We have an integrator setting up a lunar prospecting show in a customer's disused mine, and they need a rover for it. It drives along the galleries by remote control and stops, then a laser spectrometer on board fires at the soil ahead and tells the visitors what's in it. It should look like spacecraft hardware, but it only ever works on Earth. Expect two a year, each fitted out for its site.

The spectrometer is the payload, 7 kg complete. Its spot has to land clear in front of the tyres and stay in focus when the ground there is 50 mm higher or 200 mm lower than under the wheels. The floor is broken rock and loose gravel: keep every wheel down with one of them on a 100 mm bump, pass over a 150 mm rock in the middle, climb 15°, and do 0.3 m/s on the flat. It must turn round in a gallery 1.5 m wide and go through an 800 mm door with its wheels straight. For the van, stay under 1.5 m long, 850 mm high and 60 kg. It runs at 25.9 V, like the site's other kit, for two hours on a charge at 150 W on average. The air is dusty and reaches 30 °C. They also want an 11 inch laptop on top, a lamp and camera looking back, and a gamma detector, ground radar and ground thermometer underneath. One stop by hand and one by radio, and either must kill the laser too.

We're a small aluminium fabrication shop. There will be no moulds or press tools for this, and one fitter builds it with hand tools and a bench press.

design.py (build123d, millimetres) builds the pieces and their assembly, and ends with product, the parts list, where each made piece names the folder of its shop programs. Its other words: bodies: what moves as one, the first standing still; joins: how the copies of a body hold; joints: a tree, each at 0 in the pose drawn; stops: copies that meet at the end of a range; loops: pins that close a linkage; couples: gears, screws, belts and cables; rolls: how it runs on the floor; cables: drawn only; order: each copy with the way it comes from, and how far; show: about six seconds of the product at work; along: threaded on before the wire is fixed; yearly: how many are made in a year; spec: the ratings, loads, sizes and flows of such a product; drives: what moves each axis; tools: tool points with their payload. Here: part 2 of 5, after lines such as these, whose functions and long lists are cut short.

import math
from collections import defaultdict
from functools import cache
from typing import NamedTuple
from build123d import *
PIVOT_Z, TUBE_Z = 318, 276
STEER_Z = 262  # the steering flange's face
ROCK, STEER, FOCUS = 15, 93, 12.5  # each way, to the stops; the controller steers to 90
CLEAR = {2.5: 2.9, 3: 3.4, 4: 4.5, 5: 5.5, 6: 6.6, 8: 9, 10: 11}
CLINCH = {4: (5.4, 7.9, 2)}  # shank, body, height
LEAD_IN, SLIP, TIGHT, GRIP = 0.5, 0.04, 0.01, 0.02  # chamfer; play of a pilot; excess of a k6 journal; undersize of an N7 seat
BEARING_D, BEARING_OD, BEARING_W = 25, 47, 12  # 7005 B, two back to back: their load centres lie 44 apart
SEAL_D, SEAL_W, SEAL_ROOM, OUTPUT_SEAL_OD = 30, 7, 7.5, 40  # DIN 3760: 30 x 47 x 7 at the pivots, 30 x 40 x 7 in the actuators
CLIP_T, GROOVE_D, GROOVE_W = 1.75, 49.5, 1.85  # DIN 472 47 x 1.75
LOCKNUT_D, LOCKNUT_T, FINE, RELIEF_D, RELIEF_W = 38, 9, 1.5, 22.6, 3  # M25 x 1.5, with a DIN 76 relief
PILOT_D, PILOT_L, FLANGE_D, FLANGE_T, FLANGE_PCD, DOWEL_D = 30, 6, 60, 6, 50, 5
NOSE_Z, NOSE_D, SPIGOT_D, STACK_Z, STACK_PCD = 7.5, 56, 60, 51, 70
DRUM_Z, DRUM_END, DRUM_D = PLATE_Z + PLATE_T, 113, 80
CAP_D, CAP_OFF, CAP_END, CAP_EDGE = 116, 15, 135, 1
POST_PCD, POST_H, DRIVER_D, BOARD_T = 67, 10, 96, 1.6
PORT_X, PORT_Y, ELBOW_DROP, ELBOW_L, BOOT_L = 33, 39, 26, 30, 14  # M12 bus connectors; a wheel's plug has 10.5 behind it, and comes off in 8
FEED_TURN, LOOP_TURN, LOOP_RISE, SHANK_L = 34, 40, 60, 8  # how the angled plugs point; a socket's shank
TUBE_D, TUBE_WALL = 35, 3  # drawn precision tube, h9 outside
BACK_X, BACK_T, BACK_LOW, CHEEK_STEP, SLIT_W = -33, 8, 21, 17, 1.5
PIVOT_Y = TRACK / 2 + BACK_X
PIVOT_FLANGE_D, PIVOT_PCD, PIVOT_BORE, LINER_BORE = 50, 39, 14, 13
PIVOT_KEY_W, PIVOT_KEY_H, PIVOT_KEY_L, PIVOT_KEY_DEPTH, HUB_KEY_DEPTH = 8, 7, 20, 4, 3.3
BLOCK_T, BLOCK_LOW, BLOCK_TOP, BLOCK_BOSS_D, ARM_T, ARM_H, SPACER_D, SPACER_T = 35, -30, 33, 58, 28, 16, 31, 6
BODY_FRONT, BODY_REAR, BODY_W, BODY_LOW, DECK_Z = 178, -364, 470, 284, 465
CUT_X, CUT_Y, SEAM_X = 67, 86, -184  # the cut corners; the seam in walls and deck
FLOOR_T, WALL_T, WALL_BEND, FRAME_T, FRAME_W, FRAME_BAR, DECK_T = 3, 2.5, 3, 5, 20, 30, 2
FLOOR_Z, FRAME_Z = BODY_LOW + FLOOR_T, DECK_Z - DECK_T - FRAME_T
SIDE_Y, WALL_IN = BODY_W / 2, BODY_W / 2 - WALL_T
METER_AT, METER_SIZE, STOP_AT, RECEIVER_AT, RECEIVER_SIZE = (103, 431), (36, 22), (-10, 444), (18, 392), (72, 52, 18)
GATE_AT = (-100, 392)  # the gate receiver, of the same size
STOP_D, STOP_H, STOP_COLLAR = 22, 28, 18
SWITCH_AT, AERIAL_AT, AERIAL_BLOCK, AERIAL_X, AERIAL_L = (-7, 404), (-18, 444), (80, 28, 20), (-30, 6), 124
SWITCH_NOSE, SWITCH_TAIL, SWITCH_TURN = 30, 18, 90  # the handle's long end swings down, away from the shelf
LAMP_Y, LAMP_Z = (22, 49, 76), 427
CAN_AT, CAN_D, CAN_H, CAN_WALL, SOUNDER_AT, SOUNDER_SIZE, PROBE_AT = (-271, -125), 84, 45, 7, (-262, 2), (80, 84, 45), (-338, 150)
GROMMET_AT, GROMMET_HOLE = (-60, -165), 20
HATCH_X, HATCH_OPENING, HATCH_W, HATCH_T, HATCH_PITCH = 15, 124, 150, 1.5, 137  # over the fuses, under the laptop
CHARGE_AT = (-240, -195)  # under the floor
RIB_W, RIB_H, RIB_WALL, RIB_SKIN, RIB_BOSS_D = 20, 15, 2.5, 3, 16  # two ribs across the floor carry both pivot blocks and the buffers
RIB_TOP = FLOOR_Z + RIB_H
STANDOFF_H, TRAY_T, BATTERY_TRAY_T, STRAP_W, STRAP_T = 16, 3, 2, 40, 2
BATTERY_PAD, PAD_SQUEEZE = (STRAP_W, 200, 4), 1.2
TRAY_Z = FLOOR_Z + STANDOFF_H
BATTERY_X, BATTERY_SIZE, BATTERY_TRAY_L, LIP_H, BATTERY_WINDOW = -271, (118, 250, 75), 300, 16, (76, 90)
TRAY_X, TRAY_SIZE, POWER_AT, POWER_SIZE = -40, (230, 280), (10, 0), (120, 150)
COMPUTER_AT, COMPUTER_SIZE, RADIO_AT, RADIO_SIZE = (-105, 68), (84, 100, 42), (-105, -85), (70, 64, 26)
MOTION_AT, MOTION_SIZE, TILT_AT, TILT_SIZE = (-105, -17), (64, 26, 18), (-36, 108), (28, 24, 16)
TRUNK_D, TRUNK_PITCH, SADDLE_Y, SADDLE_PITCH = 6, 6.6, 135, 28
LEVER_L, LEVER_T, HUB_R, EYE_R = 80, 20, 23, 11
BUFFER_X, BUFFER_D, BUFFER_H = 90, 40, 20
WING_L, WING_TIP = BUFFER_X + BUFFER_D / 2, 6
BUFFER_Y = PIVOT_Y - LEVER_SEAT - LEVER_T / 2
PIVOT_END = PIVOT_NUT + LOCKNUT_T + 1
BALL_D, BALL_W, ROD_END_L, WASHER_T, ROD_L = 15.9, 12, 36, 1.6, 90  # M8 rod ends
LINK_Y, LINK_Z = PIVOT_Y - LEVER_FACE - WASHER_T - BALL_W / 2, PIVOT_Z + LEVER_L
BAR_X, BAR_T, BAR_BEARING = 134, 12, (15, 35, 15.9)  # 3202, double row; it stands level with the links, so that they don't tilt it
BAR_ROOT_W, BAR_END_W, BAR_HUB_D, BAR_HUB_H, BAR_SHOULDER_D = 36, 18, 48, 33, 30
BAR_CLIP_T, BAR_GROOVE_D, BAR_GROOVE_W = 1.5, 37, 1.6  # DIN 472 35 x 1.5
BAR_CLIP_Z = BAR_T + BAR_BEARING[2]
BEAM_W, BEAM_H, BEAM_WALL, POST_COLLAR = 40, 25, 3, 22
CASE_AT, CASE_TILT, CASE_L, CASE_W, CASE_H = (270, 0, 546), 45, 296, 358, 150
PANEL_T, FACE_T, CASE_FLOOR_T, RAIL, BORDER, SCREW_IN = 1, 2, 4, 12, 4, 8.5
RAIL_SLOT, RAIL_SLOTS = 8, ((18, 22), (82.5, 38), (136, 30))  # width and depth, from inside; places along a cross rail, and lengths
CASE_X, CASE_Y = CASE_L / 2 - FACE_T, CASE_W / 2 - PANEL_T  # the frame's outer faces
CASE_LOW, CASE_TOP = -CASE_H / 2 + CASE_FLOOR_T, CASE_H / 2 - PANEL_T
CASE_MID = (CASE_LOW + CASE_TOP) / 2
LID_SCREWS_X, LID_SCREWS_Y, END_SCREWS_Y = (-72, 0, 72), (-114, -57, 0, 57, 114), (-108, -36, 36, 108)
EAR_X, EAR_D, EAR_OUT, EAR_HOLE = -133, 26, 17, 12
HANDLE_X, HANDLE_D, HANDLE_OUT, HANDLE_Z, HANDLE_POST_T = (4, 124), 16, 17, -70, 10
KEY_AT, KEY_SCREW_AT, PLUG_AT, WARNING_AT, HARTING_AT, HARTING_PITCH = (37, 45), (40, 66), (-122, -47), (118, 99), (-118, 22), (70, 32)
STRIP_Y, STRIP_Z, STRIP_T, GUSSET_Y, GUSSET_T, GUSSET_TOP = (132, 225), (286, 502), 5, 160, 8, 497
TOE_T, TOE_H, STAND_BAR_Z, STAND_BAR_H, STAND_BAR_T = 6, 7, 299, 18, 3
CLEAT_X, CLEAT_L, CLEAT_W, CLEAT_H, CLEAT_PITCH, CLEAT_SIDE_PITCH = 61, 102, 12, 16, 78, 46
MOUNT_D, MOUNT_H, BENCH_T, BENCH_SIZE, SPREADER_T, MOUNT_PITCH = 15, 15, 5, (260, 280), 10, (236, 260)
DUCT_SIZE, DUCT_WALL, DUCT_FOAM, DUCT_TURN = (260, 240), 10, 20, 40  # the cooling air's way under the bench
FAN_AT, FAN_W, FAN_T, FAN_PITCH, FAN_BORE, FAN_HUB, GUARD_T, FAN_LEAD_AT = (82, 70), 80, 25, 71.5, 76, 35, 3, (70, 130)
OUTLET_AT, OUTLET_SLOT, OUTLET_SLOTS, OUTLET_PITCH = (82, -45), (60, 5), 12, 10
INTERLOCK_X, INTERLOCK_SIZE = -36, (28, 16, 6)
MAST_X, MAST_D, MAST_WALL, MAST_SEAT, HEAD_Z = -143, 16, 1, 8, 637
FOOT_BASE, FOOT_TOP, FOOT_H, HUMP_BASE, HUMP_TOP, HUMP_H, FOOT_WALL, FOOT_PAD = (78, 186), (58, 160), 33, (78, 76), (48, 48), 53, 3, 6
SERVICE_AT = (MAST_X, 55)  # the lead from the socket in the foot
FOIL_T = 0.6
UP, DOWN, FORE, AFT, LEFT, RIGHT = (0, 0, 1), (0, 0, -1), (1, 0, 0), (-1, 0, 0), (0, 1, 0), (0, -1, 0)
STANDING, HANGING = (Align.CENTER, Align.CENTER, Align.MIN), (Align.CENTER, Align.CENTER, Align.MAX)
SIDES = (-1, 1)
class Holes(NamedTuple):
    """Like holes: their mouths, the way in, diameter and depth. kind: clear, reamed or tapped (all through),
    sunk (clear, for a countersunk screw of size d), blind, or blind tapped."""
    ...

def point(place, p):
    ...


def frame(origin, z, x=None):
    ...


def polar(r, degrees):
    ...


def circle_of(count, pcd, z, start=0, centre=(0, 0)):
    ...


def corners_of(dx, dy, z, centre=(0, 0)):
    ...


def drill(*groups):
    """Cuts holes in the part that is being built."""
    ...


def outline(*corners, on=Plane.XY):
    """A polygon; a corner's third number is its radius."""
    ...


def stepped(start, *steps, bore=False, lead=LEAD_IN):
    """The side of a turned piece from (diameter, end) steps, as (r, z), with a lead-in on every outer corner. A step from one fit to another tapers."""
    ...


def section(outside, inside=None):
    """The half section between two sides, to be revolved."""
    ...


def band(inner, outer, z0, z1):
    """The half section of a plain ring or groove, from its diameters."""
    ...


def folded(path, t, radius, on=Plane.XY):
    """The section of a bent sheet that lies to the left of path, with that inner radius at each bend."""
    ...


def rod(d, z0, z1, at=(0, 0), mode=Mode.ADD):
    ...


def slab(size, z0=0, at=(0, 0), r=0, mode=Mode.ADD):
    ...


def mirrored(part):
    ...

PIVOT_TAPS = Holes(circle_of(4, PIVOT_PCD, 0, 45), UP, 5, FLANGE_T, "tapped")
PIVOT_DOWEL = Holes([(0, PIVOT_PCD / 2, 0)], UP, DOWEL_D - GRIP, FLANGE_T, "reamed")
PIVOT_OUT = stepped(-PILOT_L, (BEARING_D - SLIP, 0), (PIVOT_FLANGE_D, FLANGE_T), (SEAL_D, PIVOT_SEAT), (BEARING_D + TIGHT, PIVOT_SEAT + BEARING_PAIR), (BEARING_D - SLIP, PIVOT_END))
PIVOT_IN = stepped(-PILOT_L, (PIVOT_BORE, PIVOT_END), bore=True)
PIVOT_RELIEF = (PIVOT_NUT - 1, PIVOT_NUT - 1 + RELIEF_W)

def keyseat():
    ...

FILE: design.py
@cache
def make_pivot_shaft():
    with BuildPart() as shaft:
        revolve(section(PIVOT_OUT, PIVOT_IN))
        revolve(band(RELIEF_D, SEAL_D, *PIVOT_RELIEF), mode=Mode.SUBTRACT)
        extrude(keyseat(), PIVOT_KEY_W, mode=Mode.SUBTRACT)
        drill(PIVOT_TAPS, PIVOT_DOWEL)
    return shaft.part


@cache
def make_pivot_key():  # bears over the lever's whole thickness
    with BuildPart() as key:
        slab((PIVOT_KEY_H, PIVOT_KEY_W, PIVOT_KEY_L), -PIVOT_KEY_L / 2, (PIVOT_KEY_H / 2, 0))
    return key.part


@cache
def make_pivot_liner():  # flared at its outer end
    with BuildPart() as liner:
        revolve(band(LINER_BORE, PIVOT_BORE + 2 * SLIP, -PILOT_L, PIVOT_END + 1))
        revolve(band(LINER_BORE, PIVOT_BORE + 4, -BACK_T - 1, -PILOT_L))
    return liner.part


BLOCK_FOOT, BLOCK_L = RIB_TOP - PIVOT_Z, 2 * BUFFER_X + RIB_W
BLOCK_GROOVE = (SEAL_ROOM + BEARING_W, SEAL_ROOM + BEARING_W + GROOVE_W)
BLOCK_WALL_TAPS = Holes([(x, side * y, 0) for x, y in ((-4, 33), (26, 19)) for side in SIDES], UP, 5, 11, "blind tapped")
BLOCK_FOOT_TAPS = Holes([(BLOCK_FOOT, side * BUFFER_X, z) for side in SIDES for z in (ARM_T / 4, 3 * ARM_T / 4)], FORE, 6, ARM_H, "tapped")


def block_outline():
    half = [(BLOCK_LOW, 14, 10), (BLOCK_FOOT, 32, 10), (BLOCK_FOOT, BLOCK_L / 2, 1), (BLOCK_FOOT + ARM_H, BLOCK_L / 2, 3), (BLOCK_FOOT + ARM_H, 70, 20), (8, 38, 12), (BLOCK_TOP, 23, 6)]
    return outline(*[(x, -y, r) for x, y, r in half], *half[::-1])


@cache
def make_pivot_block():  # a bridge from rib to rib: its feet take the rocker's sideways moment off the wall
    with BuildPart() as block:
        extrude(block_outline(), ARM_T)
        rod(BLOCK_BOSS_D, ARM_T, BLOCK_T)
        revolve(section(stepped(0, (BEARING_OD - GRIP, BLOCK_T), bore=True)), mode=Mode.SUBTRACT)
        revolve(band(SEAL_D, GROOVE_D, *BLOCK_GROOVE), mode=Mode.SUBTRACT)
        drill(BLOCK_WALL_TAPS, BLOCK_FOOT_TAPS)
    return block.part


SPACER_OUT = stepped(0, (SPACER_D, SPACER_T), lead=0.3)
SPACER_IN = stepped(0, (BEARING_D + 0.2, SPACER_T), bore=True, lead=0.3)


@cache
def make_pivot_spacer():
    with BuildPart() as spacer:
        revolve(section(SPACER_OUT, SPACER_IN))
    return spacer.part


# ================================================================ differential
LEVER_BORE, LEVER_KEYWAY_TO = BEARING_D, BEARING_D / 2 + HUB_KEY_DEPTH
LEVER_TAP = Holes([(LEVER_L, 0, LEVER_T)], DOWN, 8, LEVER_T, "tapped")


def landed(out, above):
    """A corner of a lever's wing, from where it lies when the wing rests flat on its buffer."""
    return point(Rot(0, 0, -ROCK), (RIB_TOP + BUFFER_H - PIVOT_Z + above, out, 0))[:2]


def lever_outline():
    heel = BUFFER_X - BUFFER_D / 2 - 6
    wing = [(*landed(heel, 0), 20), (*landed(WING_L, 0), 2), (*landed(WING_L, WING_TIP), 2), (*landed(heel, 12), 40)]
    half = [(-HUB_R, 11, 12), (-3, 25, 15), *wing, (19, 10, 10), (LEVER_L + EYE_R - 2, EYE_R - 2, 8)]
    return outline(*[(x, -y, r) for x, y, r in half], *half[::-1])


@cache
def make_rocker_lever():
    with BuildPart() as lever:
        extrude(lever_outline(), LEVER_T)
        revolve(section(stepped(0, (LEVER_BORE, LEVER_T), bore=True)), mode=Mode.SUBTRACT)
        slab((LEVER_KEYWAY_TO, PIVOT_KEY_W, LEVER_T), 0, (LEVER_KEYWAY_TO / 2, 0), mode=Mode.SUBTRACT)
        drill(LEVER_TAP)
    return lever.part


BAR_TAPS = Holes([(0, side * LINK_Y, BAR_T) for side in SIDES], DOWN, 8, BAR_T, "tapped")


BAR_L = 2 * LINK_Y + BAR_END_W


def bar_outline():
    with BuildSketch() as sketch:
        half = [(BAR_END_W / 2, -BAR_L / 2, 8), (BAR_ROOT_W / 2, 0), (BAR_END_W / 2, BAR_L / 2, 8)]
        add(outline(*half, *[(-x, *rest) for x, *rest in half[::-1]]))
        Circle(BAR_HUB_D / 2)
        fillet([v for v in sketch.vertices() if 1 < abs(v.Y) < BAR_HUB_D / 2], 25)
    return sketch.sketch


@cache
def make_differential_bar():  # its bearing's outer ring is shut in between a shoulder and a circlip
    with BuildPart() as bar:
        extrude(bar_outline(), BAR_T)
        rod(BAR_HUB_D, BAR_T, BAR_HUB_H)
        rod(BAR_SHOULDER_D, 0, BAR_T, mode=Mode.SUBTRACT)
        revolve(section([(BAR_BEARING[1] / 2 - GRIP / 2, BAR_T), *stepped(BAR_T, (BAR_BEARING[1] - GRIP, BAR_HUB_H), bore=True)[2:]]), mode=Mode.SUBTRACT)
        revolve(band(BAR_SHOULDER_D, BAR_GROOVE_D, BAR_CLIP_Z, BAR_CLIP_Z + BAR_GROOVE_W), mode=Mode.SUBTRACT)
        drill(BAR_TAPS)
    return bar.part


# The post has one seat: its nut clamps the beam's lower wall against its shoulder. The upper wall only holds it sideways.
STUD_D, STUD_L, STUD_WASHER_T, SLEEVE_D, SLEEVE_L, SLEEVE_PLAY = 10, BEAM_H + 15, 2, 20, BEAM_H - BEAM_WALL, 0.1
POST_TOP = POST_COLLAR + BAR_BEARING[2] - 0.2
POST_OUT = stepped(-STUD_L, (STUD_D, -SLEEVE_L), (SLEEVE_D - SLEEVE_PLAY, POST_COLLAR), (BAR_BEARING[0] + TIGHT, POST_TOP))
POST_TAP = Holes([(0, 0, POST_TOP)], DOWN, 10, 16.5, "blind tapped")


@cache
def make_bar_post():
    with BuildPart() as post:
        revolve(section(POST_OUT))
        drill(POST_TAP)
    return post.part


BEAM_HOLES = (Holes([(0, 0, BEAM_H / 2)], DOWN, SLEEVE_D, BEAM_WALL + 2), Holes([(0, 0, -BEAM_H / 2)], UP, STUD_D + 0.2, BEAM_WALL + 2))


@cache
def make_cross_beam():
    with BuildPart() as beam:
        Box(BEAM_W, 2 * WALL_IN, BEAM_H)
        Box(BEAM_W - 2 * BEAM_WALL, 2 * WALL_IN, BEAM_H - 2 * BEAM_WALL, mode=Mode.SUBTRACT)
        drill(*BEAM_HOLES)
    return beam.part


@cache
def make_rod_end():  # the ball's bore runs along z, the shank along +x
    with BuildPart() as body:
        Cylinder(EYE_R, 9)
        with Locations(frame((9.5, 0, 0), FORE)):
            Cylinder(6.25, ROD_END_L - 9.5, align=STANDING)
        with BuildSketch(Plane.YZ.offset(ROD_END_L)):
            RegularPolygon(7, 6, major_radius=False)
        extrude(amount=-5)
        drill(ROD_END_TAP)
        Sphere(BALL_D / 2 + 0.03, mode=Mode.SUBTRACT)
    return body.part


ROD_END_TAP = Holes([(ROD_END_L, 0, 0)], AFT, 8, 16, "tapped")


@cache
def make_rod_end_ball():
    with BuildPart() as ball:
        Sphere(BALL_D / 2)
        Box(BALL_D, BALL_D, BALL_W, mode=Mode.INTERSECT)
        Cylinder(4, BALL_W, mode=Mode.SUBTRACT)
    return ball.part


# ================================================================ foil, wrapped by hand round the corners
def crumpled(rows, less=0.0, power=2, on=Plane.XY, count=18):
    """A creased bundle through rows of (height, centre x, centre y, half width, half depth, depth of the creases)."""
    rings = []
    for k, (z, x, y, a, b, crease) in enumerate(rows):
        z += less * ((k == 0) - (k == len(rows) - 1))
        ring = []
        for i in range(count):
            fold, slip = abs(math.sin(12.9 * i * (k + 2) + 4.1 * k)), math.sin(7.3 * i * (k + 3) + k)
            c, s = polar(1, (i + k / 2 + 0.08 * crease * slip) * 360 / count)
            full = (abs(c) ** power + abs(s) ** power) ** (-1 / power)
            lift = 0.7 * crease * slip * (0 < k < len(rows) - 1)
            ring.append(on.from_local_coords((x + (a + crease * fold - less) * full * c, y + (b + crease * fold - less) * full * s, z + lift)))
        rings.append(ring)
    facets = [rings[0], rings[-1]]
    for low, high in zip(rings, rings[1:]):
        for i in range(count):
            facets += [(low[i - 1], low[i], high[i - 1]), (low[i], high[i], high[i - 1])]
    return Solid(Shell([Face(Wire.make_polygon(f)) for f in facets])).fix()


NECK_R, WAIST_R, WAIST_Z, TIE_W = CAP_D / 2 - 4.5, 33, 17, 3.6  # where the ties gather it
STEER_FOIL = [(9, 0, 0, 35, 35, 1), (11, 0, 0, 37, 37, 1), (15, 0, 0, 31, 31, 0), (20, 0, 0, 31, 31, 0), (25, 0, 0, 40, 40, 3), (34, 0, 0, 43, 43, 4), (47, 0, 1, 45, 46, 3), (60, 0, 4, 47, 49, 5), (73, 0, 9, 53, 56, 4), (86, 0, 12, 53, 56, 5), (97, 0, 14, 54, 55, 4), (106, 0, CAP_OFF, 55.5, 55.5, 1)]
KNUCKLE_FOIL = [(26, 6, 62, 34, 35, 1), (44, 5, 61, 39, 38, 3), (60, 2, 56, 37, 42, 3), (72, 0, 52, 33, 43, 1), (78, 0, 37, 32, 56, 1), (92, 0, 33, 30, 53, 4), (107, 0, 26, 33, 46, 4), (122, 0, 22, 37, 43, 3), (136, 0, 18, 31, 38, 4), (150, 0, 16, 29, 36, 2), (164, 0, 15, 21, 24, 4), (176, 0, 14, 19, 19, 3), (188, 0, 14, 19, 19, 1)]
DRIVE_FOIL = [(79, 0, 0, 42, 42, 0.5), (87, 0, 1, 42, 43, 4), (95, 0, 4, 41, 43, 6), (103, 0, 9, 46, 48, 5), (DRUM_END - 1, 0, CAP_OFF, 55, 55, 1)]


def corner_bundle(less):
    """What the foil encloses at a corner: the steering actuator, and along +x the tube's socket."""
    skin = FOIL_T - less + 0.02
    with BuildPart() as bundle:
        add(crumpled(STEER_FOIL, less))
        add(crumpled(KNUCKLE_FOIL, less, 4, Plane.YZ))
        rod(NOSE_D + 2 * skin, NOSE_Z + 1 - less, 15)
        rod(2 * (NECK_R - less), 102, DRUM_END + less, (0, CAP_OFF))
        rod(2 * (WAIST_R - less), WAIST_Z - 5, WAIST_Z + 6)
        with Locations(frame((184, 0, TUBE_Z - STEER_Z), FORE)):
            Cylinder(TUBE_D / 2 + skin, 14 + less, align=STANDING)
    return bundle.part


@cache
def make_corner_foil():
    with BuildPart() as foil:
        add(corner_bundle(0))
        add(corner_bundle(FOIL_T), mode=Mode.SUBTRACT)
        with Locations(frame((-PORT_X, PORT_Y, DRUM_END - ELBOW_DROP), (*polar(1, 180 - LOOP_TURN), 0))):
            Cylinder(8, ELBOW_L + 10, align=STANDING, mode=Mode.SUBTRACT)
    return foil.part


@cache
def make_corner_foil_mirrored():
    return mirrored(make_corner_foil())


@cache
def make_drive_foil():
    with BuildPart() as foil:
        add(crumpled(DRIVE_FOIL))
        rod(DRUM_D + 2 * FOIL_T, DRUM_Z + 3, DRUM_Z + 11)
        add(crumpled(DRIVE_FOIL, FOIL_T), mode=Mode.SUBTRACT)
        rod(DRUM_D + SLIP, DRUM_Z, DRUM_Z + 12, mode=Mode.SUBTRACT)
        rod(CAP_D - 10, DRUM_END - 2, DRUM_END, (0, CAP_OFF), Mode.SUBTRACT)
        for side in SIDES:
            rod(20, DRUM_END - ELBOW_DROP - 8, DRUM_END, (side * PORT_X, PORT_Y), Mode.SUBTRACT)
    return foil.part


@cache
def make_foil_tie(r):
    with BuildPart() as tie:
        revolve(band(2 * r, 2 * r + 3, 0, TIE_W))
        slab((4, 7, 5), -0.7, (r + 2.2, 0))
    return tie.part


# ================================================================ body; its plates are drawn in the rover's own frame
PLAN_REAR = [(BODY_REAR + CUT_X, SIDE_Y), (BODY_REAR, SIDE_Y - CUT_Y), (BODY_REAR, CUT_Y - SIDE_Y), (BODY_REAR + CUT_X, -SIDE_Y)]
WALL_H = FRAME_Z - FLOOR_Z


def plan(front, z):
    return outline(*[(*p, WALL_BEND + WALL_T) for p in PLAN_REAR], (front, -SIDE_Y), (front, SIDE_Y), on=Plane.XY.offset(z))


def on_pivot(side, z=0):
    return frame((0, side * (PIVOT_Y - z), PIVOT_Z), (0, -side, 0), UP)


def on_block(side):
    return on_pivot(side, PIVOT_Y - WALL_IN)


def on_wall(side, at):
    return frame((at[0], side * SIDE_Y, at[1]), (0, side, 0), FORE)


def wall_holes(side, at, d, offsets=((0, 0),)):
    return Holes([(at[0] + x, side * SIDE_Y, at[1] + z) for x, z in offsets], (0, -side, 0), d, WALL_T)


RIB_HOLES = [
    Holes([(0, side * (WALL_IN - p[2]), 0) for side in SIDES for p in BLOCK_FOOT_TAPS.at[:2]], UP, CLEAR[6], RIB_H),
    Holes([(0, side * BUFFER_Y, 0) for side in SIDES], UP, CLEAR[8], RIB_H),
]
RIB_VENTS = Holes([(end * 13, side * BUFFER_Y, RIB_H) for end in SIDES for side in SIDES], DOWN, 4, RIB_SKIN)  # they drain the hollow; the buffers shut them
ON_RIBS = [Pos(end * BUFFER_X, 0, FLOOR_Z) for end in SIDES]
FOOT_SCREWS = {side: BLOCK_FOOT_TAPS.moved(on_block(side)).mate(-RIB_H - FLOOR_T, CLEAR[6], FLOOR_T) for side in SIDES}
BUFFER_SCREWS = Holes(corners_of(2 * BUFFER_X, 2 * BUFFER_Y, BODY_LOW), UP, CLEAR[8], FLOOR_T)
TRAY_SEATS = Holes(corners_of(TRAY_SIZE[0] - 20, TRAY_SIZE[1] - 20, FLOOR_Z, (TRAY_X, 0)), DOWN, CLEAR[4], FLOOR_T)
BATTERY_SEATS = Holes(corners_of(94, 276, FLOOR_Z, (BATTERY_X, 0)), DOWN, CLEAR[4], FLOOR_T)
CAN_TAPS = Holes(circle_of(3, CAN_D - CAN_WALL, 0, 90), DOWN, 3, 8, "blind tapped")
CAN_HOLES = CAN_TAPS.moved(Pos(*CAN_AT, BODY_LOW)).mate(-FLOOR_T, CLEAR[3], FLOOR_T)
SENSOR_TAPS = Holes([(side * 20, 0, 0) for side in SIDES], DOWN, 4, 8, "tapped")
SENSOR_HOLES = [SENSOR_TAPS.moved(Pos(*at, BODY_LOW)).mate(-FLOOR_T, CLEAR[4], FLOOR_T) for at in (CAN_AT, SOUNDER_AT)]
SENSOR_WAYS = Holes([(*at, FLOOR_Z) for at in (CAN_AT, SOUNDER_AT, PROBE_AT)], DOWN, 12.2, FLOOR_T)
CHARGE_HOLE = Holes([(*CHARGE_AT, FLOOR_Z)], DOWN, 22.3, FLOOR_T)


@cache
def make_floor():
    with BuildPart() as floor:
        extrude(plan(BODY_FRONT, BODY_LOW), FLOOR_T)
        drill(*FOOT_SCREWS.values(), BUFFER_SCREWS, TRAY_SEATS, BATTERY_SEATS, CAN_HOLES, *SENSOR_HOLES, SENSOR_WAYS, CHARGE_HOLE)
    return floor.part


def rib_outline(less, length):
    """A strip with a round pad under each buffer."""
    with BuildSketch() as sketch:
        Rectangle(RIB_W - 2 * less, length)
        with Locations(*RIB_HOLES[1].at):
            Circle(BUFFER_D / 2 - less)
        fillet([v for v in sketch.vertices() if abs(v.Y) < WALL_IN - 1 and abs(v.X) < RIB_W / 2 + 1], 10 + less)
    return sketch.sketch


@cache
def make_floor_rib():  # a channel that the floor closes to a box; solid under the pivot blocks' feet
    with BuildPart() as rib:
        extrude(rib_outline(0, 2 * WALL_IN), RIB_H)
        extrude(rib_outline(RIB_WALL, 2 * BUFFER_Y), RIB_H - RIB_SKIN, mode=Mode.SUBTRACT)
        for x, y, _ in RIB_HOLES[1].at:
            rod(RIB_BOSS_D, 0, RIB_H, (x, y))
        drill(*RIB_HOLES, RIB_VENTS)
    return rib.part


BLOCK_WALL_HOLES = {side: BLOCK_WALL_TAPS.moved(on_block(side)).mate(-WALL_T, CLEAR[5], WALL_T) for side in SIDES}
AERIAL_SPOTS, AERIAL_SCREWS, RECEIVER_SCREWS = [(x, -4) for x in AERIAL_X], [(-12, 0), (33, -7), (33, 7)], [(-28, 0), (28, 0)]
WALL_HOLES = {
    -1: [wall_holes(-1, SWITCH_AT, 22.3), wall_holes(-1, AERIAL_AT, 8.2, AERIAL_SPOTS), wall_holes(-1, AERIAL_AT, CLINCH[4][0], AERIAL_SCREWS)],
    1: [wall_holes(1, STOP_AT, 16.2), wall_holes(1, RECEIVER_AT, 8), wall_holes(1, RECEIVER_AT, CLEAR[4], RECEIVER_SCREWS), wall_holes(1, GATE_AT, 8), wall_holes(1, GATE_AT, CLEAR[4], RECEIVER_SCREWS)],
}


def side_wall(side):
    with BuildPart() as wall:
        length = BODY_FRONT - WALL_T - SEAM_X
        slab((length, WALL_T, WALL_H), FLOOR_Z, (SEAM_X + length / 2, side * (SIDE_Y - WALL_T / 2)))
        drill(wall_holes(side, (0, PIVOT_Z), PIVOT_FLANGE_D + 1), BLOCK_WALL_HOLES[side], *WALL_HOLES[side])
        if side > 0:
            with Locations(on_wall(side, METER_AT)):
                Box(METER_SIZE[0] - 4, METER_SIZE[1] - 4, WALL_T, align=HANGING, mode=Mode.SUBTRACT)
    return wall.part


@cache
def make_right_wall():
    return side_wall(-1)


@cache
def make_left_wall():
    return side_wall(1)


# A stand strip's frame: x forward from the front wall, y outward, z as in the rover.
STRIP_HOLES = Holes([(STRIP_T, y, z) for y in (STRIP_Y[0] + 10, STRIP_Y[1] - 10) for z in (304, 442)], AFT, CLEAR[6], STRIP_T)
GUSSET_TAPS = Holes([(STRIP_T, GUSSET_Y, z) for z in (326, 372, 418)], FORE, 4, 14, "blind tapped")
STRIP_GUSSET_HOLES = GUSSET_TAPS.mate(-STRIP_T, CLEAR[4], STRIP_T)


def on_front(side):
    return Pos(BODY_FRONT, 0, 0) if side > 0 else Pos(BODY_FRONT + STRIP_T, 0, 0) * Rot(0, 0, 180)


def both_sides(holes, x, way):
    return holes._replace(at=[(x, side * p[1], p[2]) for side in SIDES for p in holes.at], way=way)


STAND_BOLTS = both_sides(STRIP_HOLES, BODY_FRONT + STRIP_T, AFT)
GUSSET_SCREWS = both_sides(STRIP_GUSSET_HOLES, BODY_FRONT - WALL_T, FORE)
STAND_BAR_HOLES = Holes([(BODY_FRONT + STAND_BAR_T, side * 100, STAND_BAR_Z) for side in SIDES], AFT, CLEAR[4], STAND_BAR_T)
STAND_BAR_NUTS = STAND_BAR_HOLES.mate(STAND_BAR_T, CLINCH[4][0], WALL_T)


@cache
def make_front_wall():
    with BuildPart() as wall:
        slab((WALL_T, BODY_W, WALL_H), FLOOR_Z, (BODY_FRONT - WALL_T / 2, 0))
        drill(STAND_BOLTS.mate(STRIP_T, CLEAR[6], WALL_T), GUSSET_SCREWS, STAND_BAR_NUTS)
    return wall.part


LAMP_HOLES = Holes([(BODY_REAR, y, LAMP_Z) for y in LAMP_Y], FORE, 12.2, WALL_T)


@cache
def make_rear_wall():
    with BuildPart() as wall:
        extrude(folded([(SEAM_X, SIDE_Y), *PLAN_REAR, (SEAM_X, -SIDE_Y)], WALL_T, WALL_BEND, Plane.XY.offset(FLOOR_Z)), WALL_H)
        drill(LAMP_HOLES)
    return wall.part


def deck_holes(*spots):
    return Holes([(x, y * side, DECK_Z) for x, y in spots for side in SIDES[y == 0 :]], DOWN, CLEAR[4], DECK_T)


EDGE_Y = SIDE_Y - FRAME_W / 2
REAR_DECK_HOLES = deck_holes((SEAM_X - 8, 0), (SEAM_X - 8, 160), (-220, EDGE_Y), (-285, EDGE_Y), (BODY_REAR + FRAME_W / 2, 135), (BODY_REAR + FRAME_W / 2, 45))
FRONT_DECK_HOLES = deck_holes((SEAM_X + 8, 160), (-145, EDGE_Y), (40, EDGE_Y), (BODY_FRONT - FRAME_W / 2, EDGE_Y), (BODY_FRONT - FRAME_W / 2, 75))
ON_DECK = Pos(MAST_X, 0, DECK_Z)
FOOT_REAR = Holes([(-32, y, FOOT_PAD) for y in (-62, 0, 62)], DOWN, CLEAR[4], FOOT_PAD)
FOOT_FRONT = Holes([(32, y, FOOT_PAD) for y in (-62, 62)], DOWN, CLEAR[4], FOOT_PAD)
FOOT_NUTS = FOOT_FRONT.moved(ON_DECK).mate(FOOT_PAD, CLINCH[4][0], DECK_T)
ON_HATCH = Pos(HATCH_X, 0, DECK_Z)
HATCH_HOLES = Holes(corners_of(HATCH_PITCH, HATCH_PITCH, HATCH_T), DOWN, CLEAR[4], HATCH_T)
HATCH_NUTS = HATCH_HOLES.moved(ON_HATCH).mate(HATCH_T, CLINCH[4][0], DECK_T)
FRAME_TAPS = [h.mate(DECK_T, 4, FRAME_T, "tapped") for h in (REAR_DECK_HOLES, FRONT_DECK_HOLES, FOOT_REAR.moved(ON_DECK).mate(FOOT_PAD, 4, 0))]


@cache
def make_deck_frame():
    with BuildPart() as rim:
        extrude(plan(BODY_FRONT, FRAME_Z), FRAME_T)
        with BuildSketch(Plane.XY.offset(FRAME_Z)) as hatches:
            add(offset(outline(*PLAN_REAR, (BODY_FRONT, -SIDE_Y), (BODY_FRONT, SIDE_Y)), -FRAME_W, kind=Kind.INTERSECTION, mode=Mode.PRIVATE))
            with Locations((SEAM_X, 0)):
                Rectangle(FRAME_BAR, BODY_W, mode=Mode.SUBTRACT)
            fillet(hatches.vertices(), 6)
        extrude(amount=FRAME_T, mode=Mode.SUBTRACT)
        drill(*FRAME_TAPS)
    return rim.part


@cache
def make_rear_deck():
    with BuildPart() as deck:
        extrude(plan(SEAM_X - 0.5, DECK_Z - DECK_T), DECK_T)
        drill(REAR_DECK_HOLES)
    return deck.part

@cache
def make_front_deck():
    with BuildPart() as deck:
        slab((BODY_FRONT - SEAM_X - 0.5, BODY_W, DECK_T), DECK_Z - DECK_T, ((BODY_FRONT + SEAM_X + 0.5) / 2, 0), 1)
        slab((HATCH_OPENING, HATCH_OPENING, DECK_T), DECK_Z - DECK_T, (HATCH_X, 0), 12, Mode.SUBTRACT)
        drill(FRONT_DECK_HOLES, FOOT_NUTS, HATCH_NUTS, FOOT_REAR.moved(ON_DECK).mate(FOOT_PAD, CLEAR[4], DECK_T))
        drill(Holes([(*at, DECK_Z) for at in (GROMMET_AT, SERVICE_AT, (MAST_X, 0))], DOWN, GROMMET_HOLE, DECK_T))
    return deck.part


@cache
def make_fuse_hatch():
    with BuildPart() as hatch:
        slab((HATCH_W, HATCH_W, HATCH_T), r=6)
        drill(HATCH_HOLES)
    return hatch.part


@cache
def make_grommet():
    with BuildPart() as grommet:
        revolve(section(stepped(-DECK_T - 2, (GROMMET_HOLE + 1.2, -DECK_T), (GROMMET_HOLE, 0), (GROMMET_HOLE + 6, 2.5), lead=0.2), stepped(-DECK_T - 2, (GROMMET_HOLE - 4, 2.5), bore=True)))
    return grommet.part


# ---------------------------------------------------------------- inside the body
BATTERY_TRAY_HOLES = BATTERY_SEATS.moved(Pos(-BATTERY_X, 0, BATTERY_TRAY_T - FLOOR_Z)).mate(0, CLEAR[4], BATTERY_TRAY_T)
STRAP_HOLES = Holes([(0, side * (BATTERY_TRAY_L / 2 - 9), STRAP_T) for side in SIDES], DOWN, CLEAR[4], STRAP_T)
STRAP_H = BATTERY_SIZE[2] + BATTERY_PAD[2] - PAD_SQUEEZE
STRAP_NUTS = STRAP_HOLES.mate(STRAP_T - BATTERY_TRAY_T, CLINCH[4][0], BATTERY_TRAY_T)


@cache
def make_battery_tray():
    x = BATTERY_SIZE[0] / 2 + 0.5 + BATTERY_TRAY_T
    with BuildPart() as tray:
        extrude(folded([(-x, LIP_H), (-x, 0), (x, 0), (x, LIP_H)], BATTERY_TRAY_T, BATTERY_TRAY_T, Plane.XZ), BATTERY_TRAY_L / 2, both=True)
        for side in SIDES:
            slab((*BATTERY_WINDOW, BATTERY_TRAY_T), 0, (0, side * (BATTERY_WINDOW[1] + STRAP_W / 2) / 2), 12, Mode.SUBTRACT)
        drill(BATTERY_TRAY_HOLES, STRAP_NUTS)
    return tray.part


@cache
def make_battery_strap():
    y, end, top = BATTERY_SIZE[1] / 2 + 0.5, BATTERY_TRAY_L / 2, STRAP_H
    with BuildPart() as strap:
        extrude(folded([(-end, 0), (-y, 0), (-y, top), (y, top), (y, 0), (end, 0)], STRAP_T, STRAP_T, Plane.YZ), STRAP_W / 2, both=True)
        drill(STRAP_HOLES)
    return strap.part


@cache
def make_battery_pad():
    with BuildPart() as pad:
        slab(BATTERY_PAD, -BATTERY_PAD[2])
    return pad.part


@cache
def make_battery():
    with BuildPart() as pack:
        slab(BATTERY_SIZE)
        fillet(pack.edges(), 4)
        slab((8, 16, 8), 50, (BATTERY_SIZE[0] / 2 + 3, -80))
        slab((16, 8, 8), 50, (CHARGE_AT[0] - BATTERY_X, -BATTERY_SIZE[1] / 2 - 3))  # its charge port
    return pack.part


def ear_holes(size):
    return Holes([(side * (size[0] / 2 + 5), 0, 2) for side in SIDES], DOWN, CLEAR[3], 2)


def eared_box(size):
    """A bought module in its case, with two fixing ears."""
    with BuildPart() as box:
        slab(size, r=3)
        slab((size[0] + 19, 14, 2), r=3)
        drill(ear_holes(size))
    return box.part


MODULES = {"Computer": (COMPUTER_AT, COMPUTER_SIZE), "Radio": (RADIO_AT, RADIO_SIZE), "Motion controller": (MOTION_AT, MOTION_SIZE), "Tilt switch": (TILT_AT, TILT_SIZE)}


@cache
def make_computer():
    with BuildPart() as computer:
        add(eared_box(COMPUTER_SIZE))
        with Locations((0, 0, COMPUTER_SIZE[2])):
            with GridLocations(0, 8, 1, 11):
                Box(COMPUTER_SIZE[0], 5, 8, align=HANGING, mode=Mode.SUBTRACT)
    return computer.part


@cache
def make_radio():
    return eared_box(RADIO_SIZE)


@cache
def make_motion_controller():
    return eared_box(MOTION_SIZE)


@cache
def make_tilt_switch():
    return eared_box(TILT_SIZE)


ON_TRAY = Pos(0, 0, TRAY_Z + TRAY_T)
TRAY_HOLES = TRAY_SEATS.moved(Pos(0, 0, -FLOOR_Z)).mate(0, CLEAR[4], TRAY_T)
POWER_HOLES = Holes(corners_of(POWER_SIZE[0] - 10, POWER_SIZE[1] - 10, BOARD_T), DOWN, 3.2, BOARD_T)
POWER_SEATS = POWER_HOLES.moved(Pos(*POWER_AT, 0)).mate(BOARD_T, CLEAR[3], TRAY_T)
MODULE_TAPS = [ear_holes(size).moved(Pos(*at, 0)).mate(2, 3, TRAY_T, "tapped") for at, size in MODULES.values()]
SADDLE_UP = PIVOT_Z - TRAY_Z - TRAY_T
SADDLE_HOLES = Holes([(side * SADDLE_PITCH / 2, 0, 2) for side in SIDES], DOWN, CLEAR[3], 2)
SADDLE_TAPS = [SADDLE_HOLES.moved(Pos(0, side * SADDLE_Y)).mate(2, 3, TRAY_T, "tapped") for side in SIDES]
POWER_PLUGS = {  # on the power board
    "battery": (-42, -56), "radio": (-52, -14), "bus": (-39, 44), "status": (-30, 53), "computer": (-52, 6), "stop": (-52, 19), "receiver": (-52, 38.5), "gates": (-52, 48), "sounder": (-52, 58),
    "gamma": (-39, -10), "probe": (-39, 6), "lamps": (-37, 69), "meter": (52, 46), "tilt": (52, 33), "instrument": (50, -28),
    "front left": (38, 66), "rear left": (14, 66), "front right": (38, -66), "rear right": (14, -66),
}
TRAY_WINDOWS = [(at, (size[0] - less, size[1] - less)) for at, size, less in ((POWER_AT, POWER_SIZE, 30), (COMPUTER_AT, COMPUTER_SIZE, 20), (RADIO_AT, RADIO_SIZE, 20))]
TRAY_WINDOWS += [((25, 102), (56, 36)), ((3, -102), (100, 36))]


@cache
def make_electronics_tray():
    with BuildPart() as tray:
        slab((*TRAY_SIZE, TRAY_T), -TRAY_T, (TRAY_X, 0), 8)
        for at, size in TRAY_WINDOWS:
            slab((*size, TRAY_T), -TRAY_T, at, 8, Mode.SUBTRACT)
        drill(TRAY_HOLES, POWER_SEATS, *MODULE_TAPS, *SADDLE_TAPS)
    return tray.part


@cache
def make_power_board():
    with BuildPart() as board:
        slab((*POWER_SIZE, BOARD_T))
        drill(POWER_HOLES)
    return board.part


@cache
def make_cable_saddle():  # grips two trunks before they twist in the pivot
    with BuildPart() as saddle:
        slab((20, 8, SADDLE_UP + 6))
        slab((SADDLE_PITCH + 8, 8, 2))
        with BuildSketch(Plane.XZ):
            with Locations((0, SADDLE_UP)):
                SlotCenterToCenter(TRUNK_PITCH, TRUNK_D)
        extrude(amount=4, both=True, mode=Mode.SUBTRACT)
        drill(SADDLE_HOLES)
    return saddle.part


@cache
def make_lead_tie():  # round the leads under the deck's grommet, against a pull
    with BuildPart() as tie:
        revolve(band(11.6, 14.4, 0, 4.8))
        slab((6, 8, 4.8), 0, (9.5, 0))
    return tie.part


BUFFER_TAP = Holes([(0, 0, 0)], UP, 8, 8, "tapped")


@cache
def make_buffer():
    with BuildPart() as buffer:
        rod(BUFFER_D, 0, BUFFER_H)
        drill(BUFFER_TAP)
    return buffer.part


# ---------------------------------------------------------------- fittings on the walls and under the floor; z points out of the wall
SHELF_T = 1.5
AERIAL_HOLES = Holes([(x, y, SHELF_T + AERIAL_BLOCK[2]) for x, y in AERIAL_SPOTS], DOWN, 8.4, SHELF_T + AERIAL_BLOCK[2])
AERIAL_BLOCK_HOLES = Holes([(x, y, SHELF_T + AERIAL_BLOCK[2] - 4) for x, y in AERIAL_SCREWS], DOWN, CLEAR[4], SHELF_T + AERIAL_BLOCK[2] - 4)


@cache
def make_antenna_block():
    with BuildPart() as block:
        slab(AERIAL_BLOCK, SHELF_T)
        chamfer(block.edges(), 2)
        drill(AERIAL_HOLES, AERIAL_BLOCK_HOLES, AERIAL_BLOCK_HOLES.mate(-4, 8, 4))
    return block.part


@cache
def make_antenna_shelf():
    low = -AERIAL_BLOCK[1] / 2 - SHELF_T - 1
    with BuildPart() as shelf:
        extrude(folded([(low, 26), (low, 0), (AERIAL_BLOCK[1] / 2, 0)], SHELF_T, SHELF_T, Plane.YZ), AERIAL_BLOCK[0] / 2, both=True)
        drill(AERIAL_HOLES, AERIAL_BLOCK_HOLES)
    return shelf.part


@cache
def make_antenna():
    face = SHELF_T + AERIAL_BLOCK[2]
    with BuildPart() as antenna:
        rod(8, -WALL_T - 7, face)
        rod(11, face, face + 15)
        with Locations(frame((0, 0, face + 10), LEFT)):
            Cone(4.8, 4, AERIAL_L, align=STANDING)
        fillet(antenna.edges().sort_by(Axis.Y)[-1], 2.5)
    return antenna.part


def panel_part(thread, behind, *steps):
    """A switch or lamp that a nut holds in one hole; steps are its diameters outside the panel."""
    with BuildPart() as part:
        revolve(section(stepped(-behind, (thread - 2.5, -12), (thread, 0), *steps, lead=0.4)))
    return part.part


@cache
def make_main_switch():
    with BuildPart() as switch:
        add(panel_part(22, 32, (28, 4)))
        rod(10.06, -8, 4, mode=Mode.SUBTRACT)
    return switch.part


@cache
def make_switch_handle():
    with BuildPart() as handle:
        revolve(section(stepped(-7.95, (10, 4.05), (16, 10), lead=0.4)))
        slab((SWITCH_NOSE + SWITCH_TAIL, 9, 10), 9, ((SWITCH_NOSE - SWITCH_TAIL) / 2, 0), 4)
    return handle.part


@cache
def make_stop_collar():
    with BuildPart() as collar:
        add(panel_part(16, 30, (STOP_D - 1, 5), (STOP_D - 2, STOP_COLLAR)))
        rod(15.06, 4, STOP_COLLAR, mode=Mode.SUBTRACT)
    return collar.part


@cache
def make_stop_button():  # pressed home, it still stands 6 proud of the receiver
    with BuildPart() as button:
        revolve(section(stepped(8, (15, STOP_COLLAR + 4), (STOP_D, STOP_H), lead=1)))
    return button.part


@cache
def make_charge_socket():  # with its cap on
    return panel_part(22, 30, (30, 3), (26, 18))


@cache
def make_blue_lamp():
    return panel_part(12, 24, (14, 2), (10, 3.5))


@cache
def make_key_switch():
    with BuildPart() as switch:
        add(panel_part(19, 28, (26, 5), (21, 15)))
        slab((2, 10, 5), 10, mode=Mode.SUBTRACT)
    return switch.part


@cache
def make_warning_lamp():
    return panel_part(8, 20, (9.5, 1.5), (6, 3))


@cache
def make_ground_probe():
    return panel_part(12, 13, (32, 80))


@cache
def make_meter():
    with BuildPart() as meter:
        slab((*METER_SIZE, 2), r=1.5)
        slab((METER_SIZE[0] - 4.3, METER_SIZE[1] - 4.3, 14), -14)
        slab((METER_SIZE[0] - 8, METER_SIZE[1] - 8, 0.5), 1.5, mode=Mode.SUBTRACT)
    return meter.part


RECEIVER_TAPS = Holes([(x, y, 0) for x, y in RECEIVER_SCREWS], UP, 4, 8, "tapped")


@cache
def make_stop_receiver():
    with BuildPart() as box:
        slab(RECEIVER_SIZE, r=3)
        chamfer(box.edges().group_by(Axis.Z)[-1], 1)
        drill(RECEIVER_TAPS)
    return box.part


CAN_OUT = stepped(-CAN_H, (CAN_D, 0), lead=1)
CAN_FLOOR = 3 - CAN_H
CAN_IN = stepped(CAN_FLOOR - 1, (CAN_D - 2 * CAN_WALL, 0), bore=True)[2:]


@cache
def make_detector_can():
    with BuildPart() as can:
        revolve(section(CAN_OUT))
        revolve(section([(CAN_IN[0][0], CAN_FLOOR), *CAN_IN]), mode=Mode.SUBTRACT)
        drill(CAN_TAPS)
    return can.part


@cache
def make_gamma_detector():
    with BuildPart() as detector:
        revolve(section(stepped(5 - CAN_H, (CAN_D - 2 * CAN_WALL - 8, 0))))
        drill(SENSOR_TAPS)
    return detector.part


@cache
def make_ground_sounder():
    with BuildPart() as sounder:
        slab(SOUNDER_SIZE, -SOUNDER_SIZE[2], r=3)
        drill(SENSOR_TAPS)
    return sounder.part


# ================================================================ instrument stand
CASE = Pos(*CASE_AT) * Rot(0, CASE_TILT, 0)
CASE_UNDER = -CASE_H / 2 - PANEL_T
CLEAT_Y = GUSSET_Y - GUSSET_T / 2 - CLEAT_W / 2
CASE_FEET = Holes(corners_of(CLEAT_PITCH, 2 * CLEAT_Y, CASE_LOW, (CLEAT_X, 0)), DOWN, CLEAR[4], CASE_FLOOR_T)
CLEAT_TOP_TAPS = Holes([(end * CLEAT_PITCH / 2, 0, 0) for end in SIDES], DOWN, 4, CLEAT_H, "tapped")
CLEAT_SIDE_TAPS = Holes([(end * CLEAT_SIDE_PITCH / 2, CLEAT_W / 2, -CLEAT_H / 2) for end in SIDES], RIGHT, 5, CLEAT_W, "tapped")
CLEAT_SECTION = [(-CLEAT_W / 2, 0), (-CLEAT_W / 2, -CLEAT_H), (CLEAT_W / 2 - 2, -CLEAT_H), (CLEAT_W / 2, 2 - CLEAT_H), (CLEAT_W / 2, 0)]
GUSSET_PLACE = Pos(BODY_FRONT + STRIP_T, 0, 0)
CASE_ON_GUSSET = GUSSET_PLACE.inverse() * CASE
GUSSET_BACK_TAPS = GUSSET_TAPS.moved(Pos(-STRIP_T, -GUSSET_Y, 0))
CLEAT_SCREWS = CLEAT_SIDE_TAPS.mate(-GUSSET_T, CLEAR[5], GUSSET_T)
GUSSET_CLEAT_HOLES = CLEAT_SCREWS.moved(CASE_ON_GUSSET * Pos(CLEAT_X, CLEAT_Y - GUSSET_Y, CASE_UNDER))


def on_cleat(side):
    return Pos(CLEAT_X, side * CLEAT_Y, CASE_UNDER) * Rot(0, 0, 90 - 90 * side)


@cache
def make_case_cleat():  # stays on the case, and takes the stand's screws from outside
    with BuildPart() as cleat:
        extrude(outline(*CLEAT_SECTION, on=Plane.YZ), CLEAT_L / 2, both=True)
        drill(CLEAT_TOP_TAPS, CLEAT_SIDE_TAPS)
    return cleat.part


@cache
def make_stand_bar():
    with BuildPart() as bar:
        slab((STAND_BAR_T, 2 * STRIP_Y[0] - 1, STAND_BAR_H), STAND_BAR_Z - STAND_BAR_H / 2, (BODY_FRONT + STAND_BAR_T / 2, 0))
        drill(STAND_BAR_HOLES)
    return bar.part


@cache
def make_stand_strip():
    with BuildPart() as strip:
        extrude(outline(*[(y, z, 2) for y, z in ((STRIP_Y[0], STRIP_Z[0]), (STRIP_Y[1], STRIP_Z[0]), (STRIP_Y[1], STRIP_Z[1]), (STRIP_Y[0], STRIP_Z[1]))], on=Plane.YZ), STRIP_T)
        with BuildSketch(Plane.YZ):
            with Locations((198, 373)):
                RectangleRounded(19, 104, 3)
        extrude(amount=STRIP_T, mode=Mode.SUBTRACT)
        drill(STRIP_HOLES, STRIP_GUSSET_HOLES)
    return strip.part


@cache
def make_stand_gusset():  # the case's face rests against its toe while the screws are worked
    heel, toe, tip = (point(CASE_ON_GUSSET, (CASE_L / 2 + x, 0, CASE_UNDER + z))[::2] for x, z in ((0, 0), (0, TOE_H), (TOE_T, TOE_H)))
    shoulder = heel[0] - (GUSSET_TOP - heel[1]) / math.tan(math.radians(CASE_TILT))
    with BuildPart() as gusset:
        extrude(outline((0, STRIP_Z[0]), (16, STRIP_Z[0]), (*tip, 2), (*toe, 1), heel, (shoulder, GUSSET_TOP), (0, GUSSET_TOP), on=Plane.XZ), GUSSET_T / 2, both=True)
        extrude(outline((22, 322, 3), (35, 328, 3), (35, 438, 3), (22, 446, 3), on=Plane.XZ), GUSSET_T / 2, both=True, mode=Mode.SUBTRACT)
        extrude(outline((48, 332, 4), (108, 382, 4), (48, 442, 4), on=Plane.XZ), GUSSET_T / 2, both=True, mode=Mode.SUBTRACT)
        drill(GUSSET_BACK_TAPS, GUSSET_CLEAT_HOLES)
    return gusset.part


# ================================================================ instrument case
RAIL_X, RAIL_Y, RAIL_Z = CASE_X - RAIL / 2, CASE_Y - RAIL, (CASE_LOW + RAIL / 2, CASE_TOP - RAIL / 2)
LID_SPOTS = [(x, side * (CASE_Y - SCREW_IN)) for x in LID_SCREWS_X for side in SIDES] + [(end * (CASE_X - SCREW_IN), y) for y in LID_SCREWS_Y for end in SIDES]
END_SPOTS = [(y, z) for y in END_SCREWS_Y for z in (CASE_LOW + SCREW_IN, CASE_TOP - SCREW_IN)] + [(side * (CASE_Y - SCREW_IN), CASE_MID) for side in SIDES]
LID_HOLES = Holes([(x, y, CASE_H / 2) for x, y in LID_SPOTS], DOWN, CLEAR[3], PANEL_T)
FACE_HOLES = Holes([(CASE_L / 2, y, z) for y, z in END_SPOTS], AFT, CLEAR[3], FACE_T)
BACK_PANEL_HOLES = Holes([(-CASE_X - PANEL_T, y, z) for y, z in END_SPOTS], FORE, CLEAR[3], PANEL_T)
CASE_FLOOR_SUNK = Holes([(x, side * (CASE_Y - RAIL / 2), -CASE_H / 2) for x in (-100, -25, 75) for side in SIDES], UP, 4, CASE_FLOOR_T, "sunk")
MOUNT_TAPS = Holes(corners_of(*MOUNT_PITCH, CASE_LOW), DOWN, 4, CASE_FLOOR_T, "tapped")
KEY_SCREW = Holes([(KEY_SCREW_AT[0], -CASE_W / 2, KEY_SCREW_AT[1])], LEFT, CLEAR[3], PANEL_T)
ON_FAN = frame((*FAN_AT, CASE_UNDER), DOWN, FORE)
FAN_HOLES = Holes(corners_of(FAN_PITCH, FAN_PITCH, FAN_T), DOWN, CLEAR[4], FAN_T)
GUARD_HOLES = FAN_HOLES.mate(-GUARD_T, CLEAR[4], GUARD_T)
FAN_TAPS = FAN_HOLES.mate(FAN_T + PANEL_T, 4, CASE_FLOOR_T, "tapped").moved(ON_FAN)
FAN_LEAD_HOLE = Holes([(*FAN_LEAD_AT, CASE_LOW)], DOWN, 8, CASE_FLOOR_T + PANEL_T)
DUCT_X, DUCT_Y = (size / 2 - DUCT_WALL for size in DUCT_SIZE)  # inside the seal
DIVIDER_Y = FAN_AT[1] - FAN_W / 2 - DUCT_WALL / 2


ON_INTERLOCK = frame((INTERLOCK_X, -RAIL_Y, CASE_TOP - 7), LEFT, AFT)
INTERLOCK_HOLES = Holes([(side * 9, 0, INTERLOCK_SIZE[2]) for side in SIDES], DOWN, CLEAR[3], INTERLOCK_SIZE[2])
INTERLOCK_TAPS = INTERLOCK_HOLES.mate(INTERLOCK_SIZE[2], 3, 7.5, "blind tapped").moved(ON_INTERLOCK)


@cache
def make_lid_interlock():  # its face lies 1.5 under the lid
    with BuildPart() as switch:
        slab(INTERLOCK_SIZE, at=(0, 5.5 - INTERLOCK_SIZE[1] / 2), r=1)
        drill(INTERLOCK_HOLES)
    return switch.part


def side_frame_holes(side):
    """For the rails, the handle's posts, the lid, the two ends, the floor and the interlock."""
    y = side * (CASE_Y - SCREW_IN)
    return [
        Holes([(end * RAIL_X, side * CASE_Y, z) for end in SIDES for z in RAIL_Z], (0, -side, 0), 4, RAIL, "sunk"),
        Holes([(x, side * RAIL_Y, RAIL_Z[0]) for x in HANDLE_X], (0, side, 0), CLEAR[5], RAIL),
        Holes([(x, y, CASE_TOP) for x in LID_SCREWS_X], DOWN, 3, 7.5, "blind tapped"),
        *[Holes([(end * CASE_X, y, CASE_MID)], (-end, 0, 0), 3, 7.5, "blind tapped") for end in SIDES],
        Holes([(p[0], p[1], CASE_LOW) for p in CASE_FLOOR_SUNK.at if p[1] * side > 0], UP, 4, RAIL, "tapped"),
        *[INTERLOCK_TAPS, KEY_SCREW.mate(PANEL_T, 3, RAIL, "tapped")] * (side < 0),
    ]


# Slots in a side frame's inner face, between its screws: x, z, length, turn.
FRAME_SLOTS = [(-62.5, RAIL_Z[0], 62, 0), (40.5, RAIL_Z[0], 56, 0), *[(end * 104, RAIL_Z[1], 52, 0) for end in SIDES]]
FRAME_SLOTS += [(end * RAIL_X, CASE_MID + up * 30.5, 50, 90) for end in SIDES for up in SIDES]


def side_frame(side):
    with BuildPart() as rim:
        with BuildSketch(Plane.XZ.offset(-side * (CASE_Y - RAIL / 2))):
            with Locations((0, CASE_MID)):
                Rectangle(2 * CASE_X, CASE_TOP - CASE_LOW)
                RectangleRounded(2 * (CASE_X - RAIL), CASE_TOP - CASE_LOW - 2 * RAIL, 3, mode=Mode.SUBTRACT)
        extrude(amount=RAIL / 2, both=True)
        with BuildSketch(Plane.XZ.offset(-side * RAIL_Y)):
            for x, z, length, turn in FRAME_SLOTS:
                with Locations((x, z)):
                    SlotOverall(length, RAIL_SLOT, rotation=turn)
        extrude(amount=-side * RAIL_SLOT, mode=Mode.SUBTRACT)
        drill(*side_frame_holes(side))
    return rim.part


@cache
def make_right_case_frame():
    return side_frame(-1)


@cache
def make_left_case_frame():
    return side_frame(1)


def rail_holes(upper):
    inset = SCREW_IN - RAIL / 2
    holes = [Holes([(0, side * RAIL_Y, 0)], (0, -side, 0), 4, 10, "blind tapped") for side in SIDES]
    holes.append(Holes([(RAIL / 2, y, -inset if upper else inset) for y in END_SCREWS_Y], AFT, 3, 7.5, "blind tapped"))
    return holes + [Holes([(-inset, y, RAIL / 2) for y in LID_SCREWS_Y], DOWN, 3, 7.5, "blind tapped")] * upper


def case_rail(upper):
    with BuildPart() as rail:
        Box(RAIL, 2 * RAIL_Y, RAIL)
        with BuildSketch(Plane.YZ.offset(-RAIL / 2)):
            for y, length in RAIL_SLOTS:
                with Locations((y, 0), (-y, 0)):
                    SlotOverall(length, RAIL_SLOT)
        extrude(amount=RAIL_SLOT, mode=Mode.SUBTRACT)
        drill(*rail_holes(upper))
    return rail.part


@cache
def make_upper_rail():
    return case_rail(True)


@cache
def make_lower_rail():
    return case_rail(False)


@cache
def make_case_floor():
    with BuildPart() as floor:
        with BuildSketch(Plane.XY.offset(-CASE_H / 2)):
            Rectangle(2 * CASE_X, 2 * CASE_Y)
            with Locations((EAR_X + 1, 0)):
                SlotCenterToCenter(2 * (CASE_Y + EAR_OUT), EAR_D, rotation=90)
            with Locations(*[(EAR_X + 1, side * (CASE_Y + EAR_OUT)) for side in SIDES]):
                Circle(EAR_HOLE / 2, mode=Mode.SUBTRACT)
        extrude(amount=CASE_FLOOR_T)
        rod(FAN_BORE, -CASE_H / 2, CASE_LOW, FAN_AT, Mode.SUBTRACT)  # this and the three windows lie inside the duct
        front, edge = FAN_AT[0] - FAN_W / 2 - DUCT_WALL, DIVIDER_Y - DUCT_WALL / 2
        slab((DUCT_X + front, FAN_W, CASE_FLOOR_T), -CASE_H / 2, ((front - DUCT_X) / 2, FAN_AT[1]), 4, Mode.SUBTRACT)
        for end in SIDES:
            slab((DUCT_X - 4, DUCT_Y + edge, CASE_FLOOR_T), -CASE_H / 2, (end * (DUCT_X + 4) / 2, (edge - DUCT_Y) / 2), 4, Mode.SUBTRACT)
            slab((110, 38, CASE_FLOOR_T), -CASE_H / 2, (-50, end * 143), 4, Mode.SUBTRACT)  # beside the duct, behind the cleats
        drill(CASE_FLOOR_SUNK, CASE_FEET, MOUNT_TAPS, FAN_TAPS, FAN_LEAD_HOLE)
    return floor.part


# The fan blows aft under the bench, through the laser's heat sink; the air turns, and leaves under spectrometers and controller.
# The seal keeps it from the optics. At 4 l/s the bench sheds its 48 W at about 16 K over the air.
@cache
def make_duct_seal():  # soft foam, squeezed by a quarter
    with BuildPart() as seal:
        with BuildSketch():
            RectangleRounded(*DUCT_SIZE, DUCT_WALL)
            RectangleRounded(2 * DUCT_X, 2 * DUCT_Y, 3, mode=Mode.SUBTRACT)
            with Locations((DUCT_TURN / 2, DIVIDER_Y)):
                Rectangle(2 * DUCT_X - DUCT_TURN, DUCT_WALL)
        extrude(amount=DUCT_FOAM)
    return seal.part


@cache
def make_fan_frame():  # with closed corners
    with BuildPart() as fan:
        slab((FAN_W, FAN_W, FAN_T), r=4)
        rod(FAN_BORE, 0, FAN_T, mode=Mode.SUBTRACT)
        rod(FAN_HUB, 0, 3)
        for size in ((FAN_W, 4, 3), (4, FAN_W, 3)):
            slab(size)
        rod(3, 3, 15)
        drill(FAN_HOLES)
    return fan.part


@cache
def make_fan_rotor():
    with BuildPart() as rotor:
        rod(FAN_HUB, 3.05, FAN_T - 1)
        with PolarLocations(FAN_HUB / 2 - 3, 7):
            with Locations((0, 0, FAN_T / 2 + 1)):
                Box((FAN_BORE - FAN_HUB) / 2 + 1, 22, 1.2, rotation=(45, 0, 0), align=(Align.MIN, Align.CENTER, Align.CENTER))
        rod(3.06, 3, 15.05, mode=Mode.SUBTRACT)
    return rotor.part


@cache
def make_fan_guard():
    with BuildPart() as guard:
        with BuildSketch(Plane.XY.offset(FAN_T)) as slots:
            for r in range(FAN_BORE // 2, 14, -6):
                Circle(r)
                Circle(r - 4.5, mode=Mode.SUBTRACT)
            with PolarLocations(0, 2, 45, 180):
                Rectangle(2 * FAN_W, 3, mode=Mode.SUBTRACT)
        slab((FAN_W, FAN_W, GUARD_T), FAN_T, r=4)
        extrude(slots.sketch, GUARD_T, mode=Mode.SUBTRACT)
        drill(GUARD_HOLES)
    return guard.part


PANEL_X, PANEL_Y, PANEL_LOW, PANEL_TOP = CASE_X - BORDER, CASE_Y - BORDER, CASE_LOW + 0.5, CASE_TOP - BORDER


@cache
def make_case_lid():
    with BuildPart() as lid:
        slab((2 * PANEL_X, 2 * PANEL_Y, PANEL_T), CASE_TOP, r=1)
        drill(LID_HOLES, Holes([(*WARNING_AT, CASE_H / 2)], DOWN, 8.2, PANEL_T))
    return lid.part


@cache
def make_under_panel():
    with BuildPart() as panel:
        slab((2 * PANEL_X, 2 * PANEL_Y, PANEL_T), CASE_UNDER, r=1)
        with BuildSketch(Plane.XY.offset(CASE_UNDER)):  # the cooling air's inlet and outlet
            with Locations(FAN_AT):
                Circle(FAN_BORE / 2)
            with Locations(OUTLET_AT):
                with GridLocations(0, OUTLET_PITCH, 1, OUTLET_SLOTS):
                    SlotOverall(*OUTLET_SLOT)
        extrude(amount=PANEL_T, mode=Mode.SUBTRACT)
        drill(CASE_FEET.mate(CASE_FLOOR_T, CLEAR[4], PANEL_T), FAN_TAPS.mate(-PANEL_T, CLEAR[4], PANEL_T), FAN_LEAD_HOLE)
    return panel.part


def side_panel(side):
    with BuildPart() as panel:
        slab((2 * PANEL_X, PANEL_T, PANEL_TOP - PANEL_LOW), PANEL_LOW, (0, side * (CASE_Y + PANEL_T / 2)))
        for x in HANDLE_X:
            slab((HANDLE_POST_T + 1, CASE_W, RAIL), PANEL_LOW, (x, 0), mode=Mode.SUBTRACT)
        if side < 0:
            drill(*[Holes([(x, -CASE_W / 2, z)], LEFT, d, PANEL_T) for (x, z), d in ((KEY_AT, 19.2), (PLUG_AT, 14))], KEY_SCREW)
    return panel.part


@cache
def make_right_panel():
    return side_panel(-1)


@cache
def make_left_panel():
    return side_panel(1)
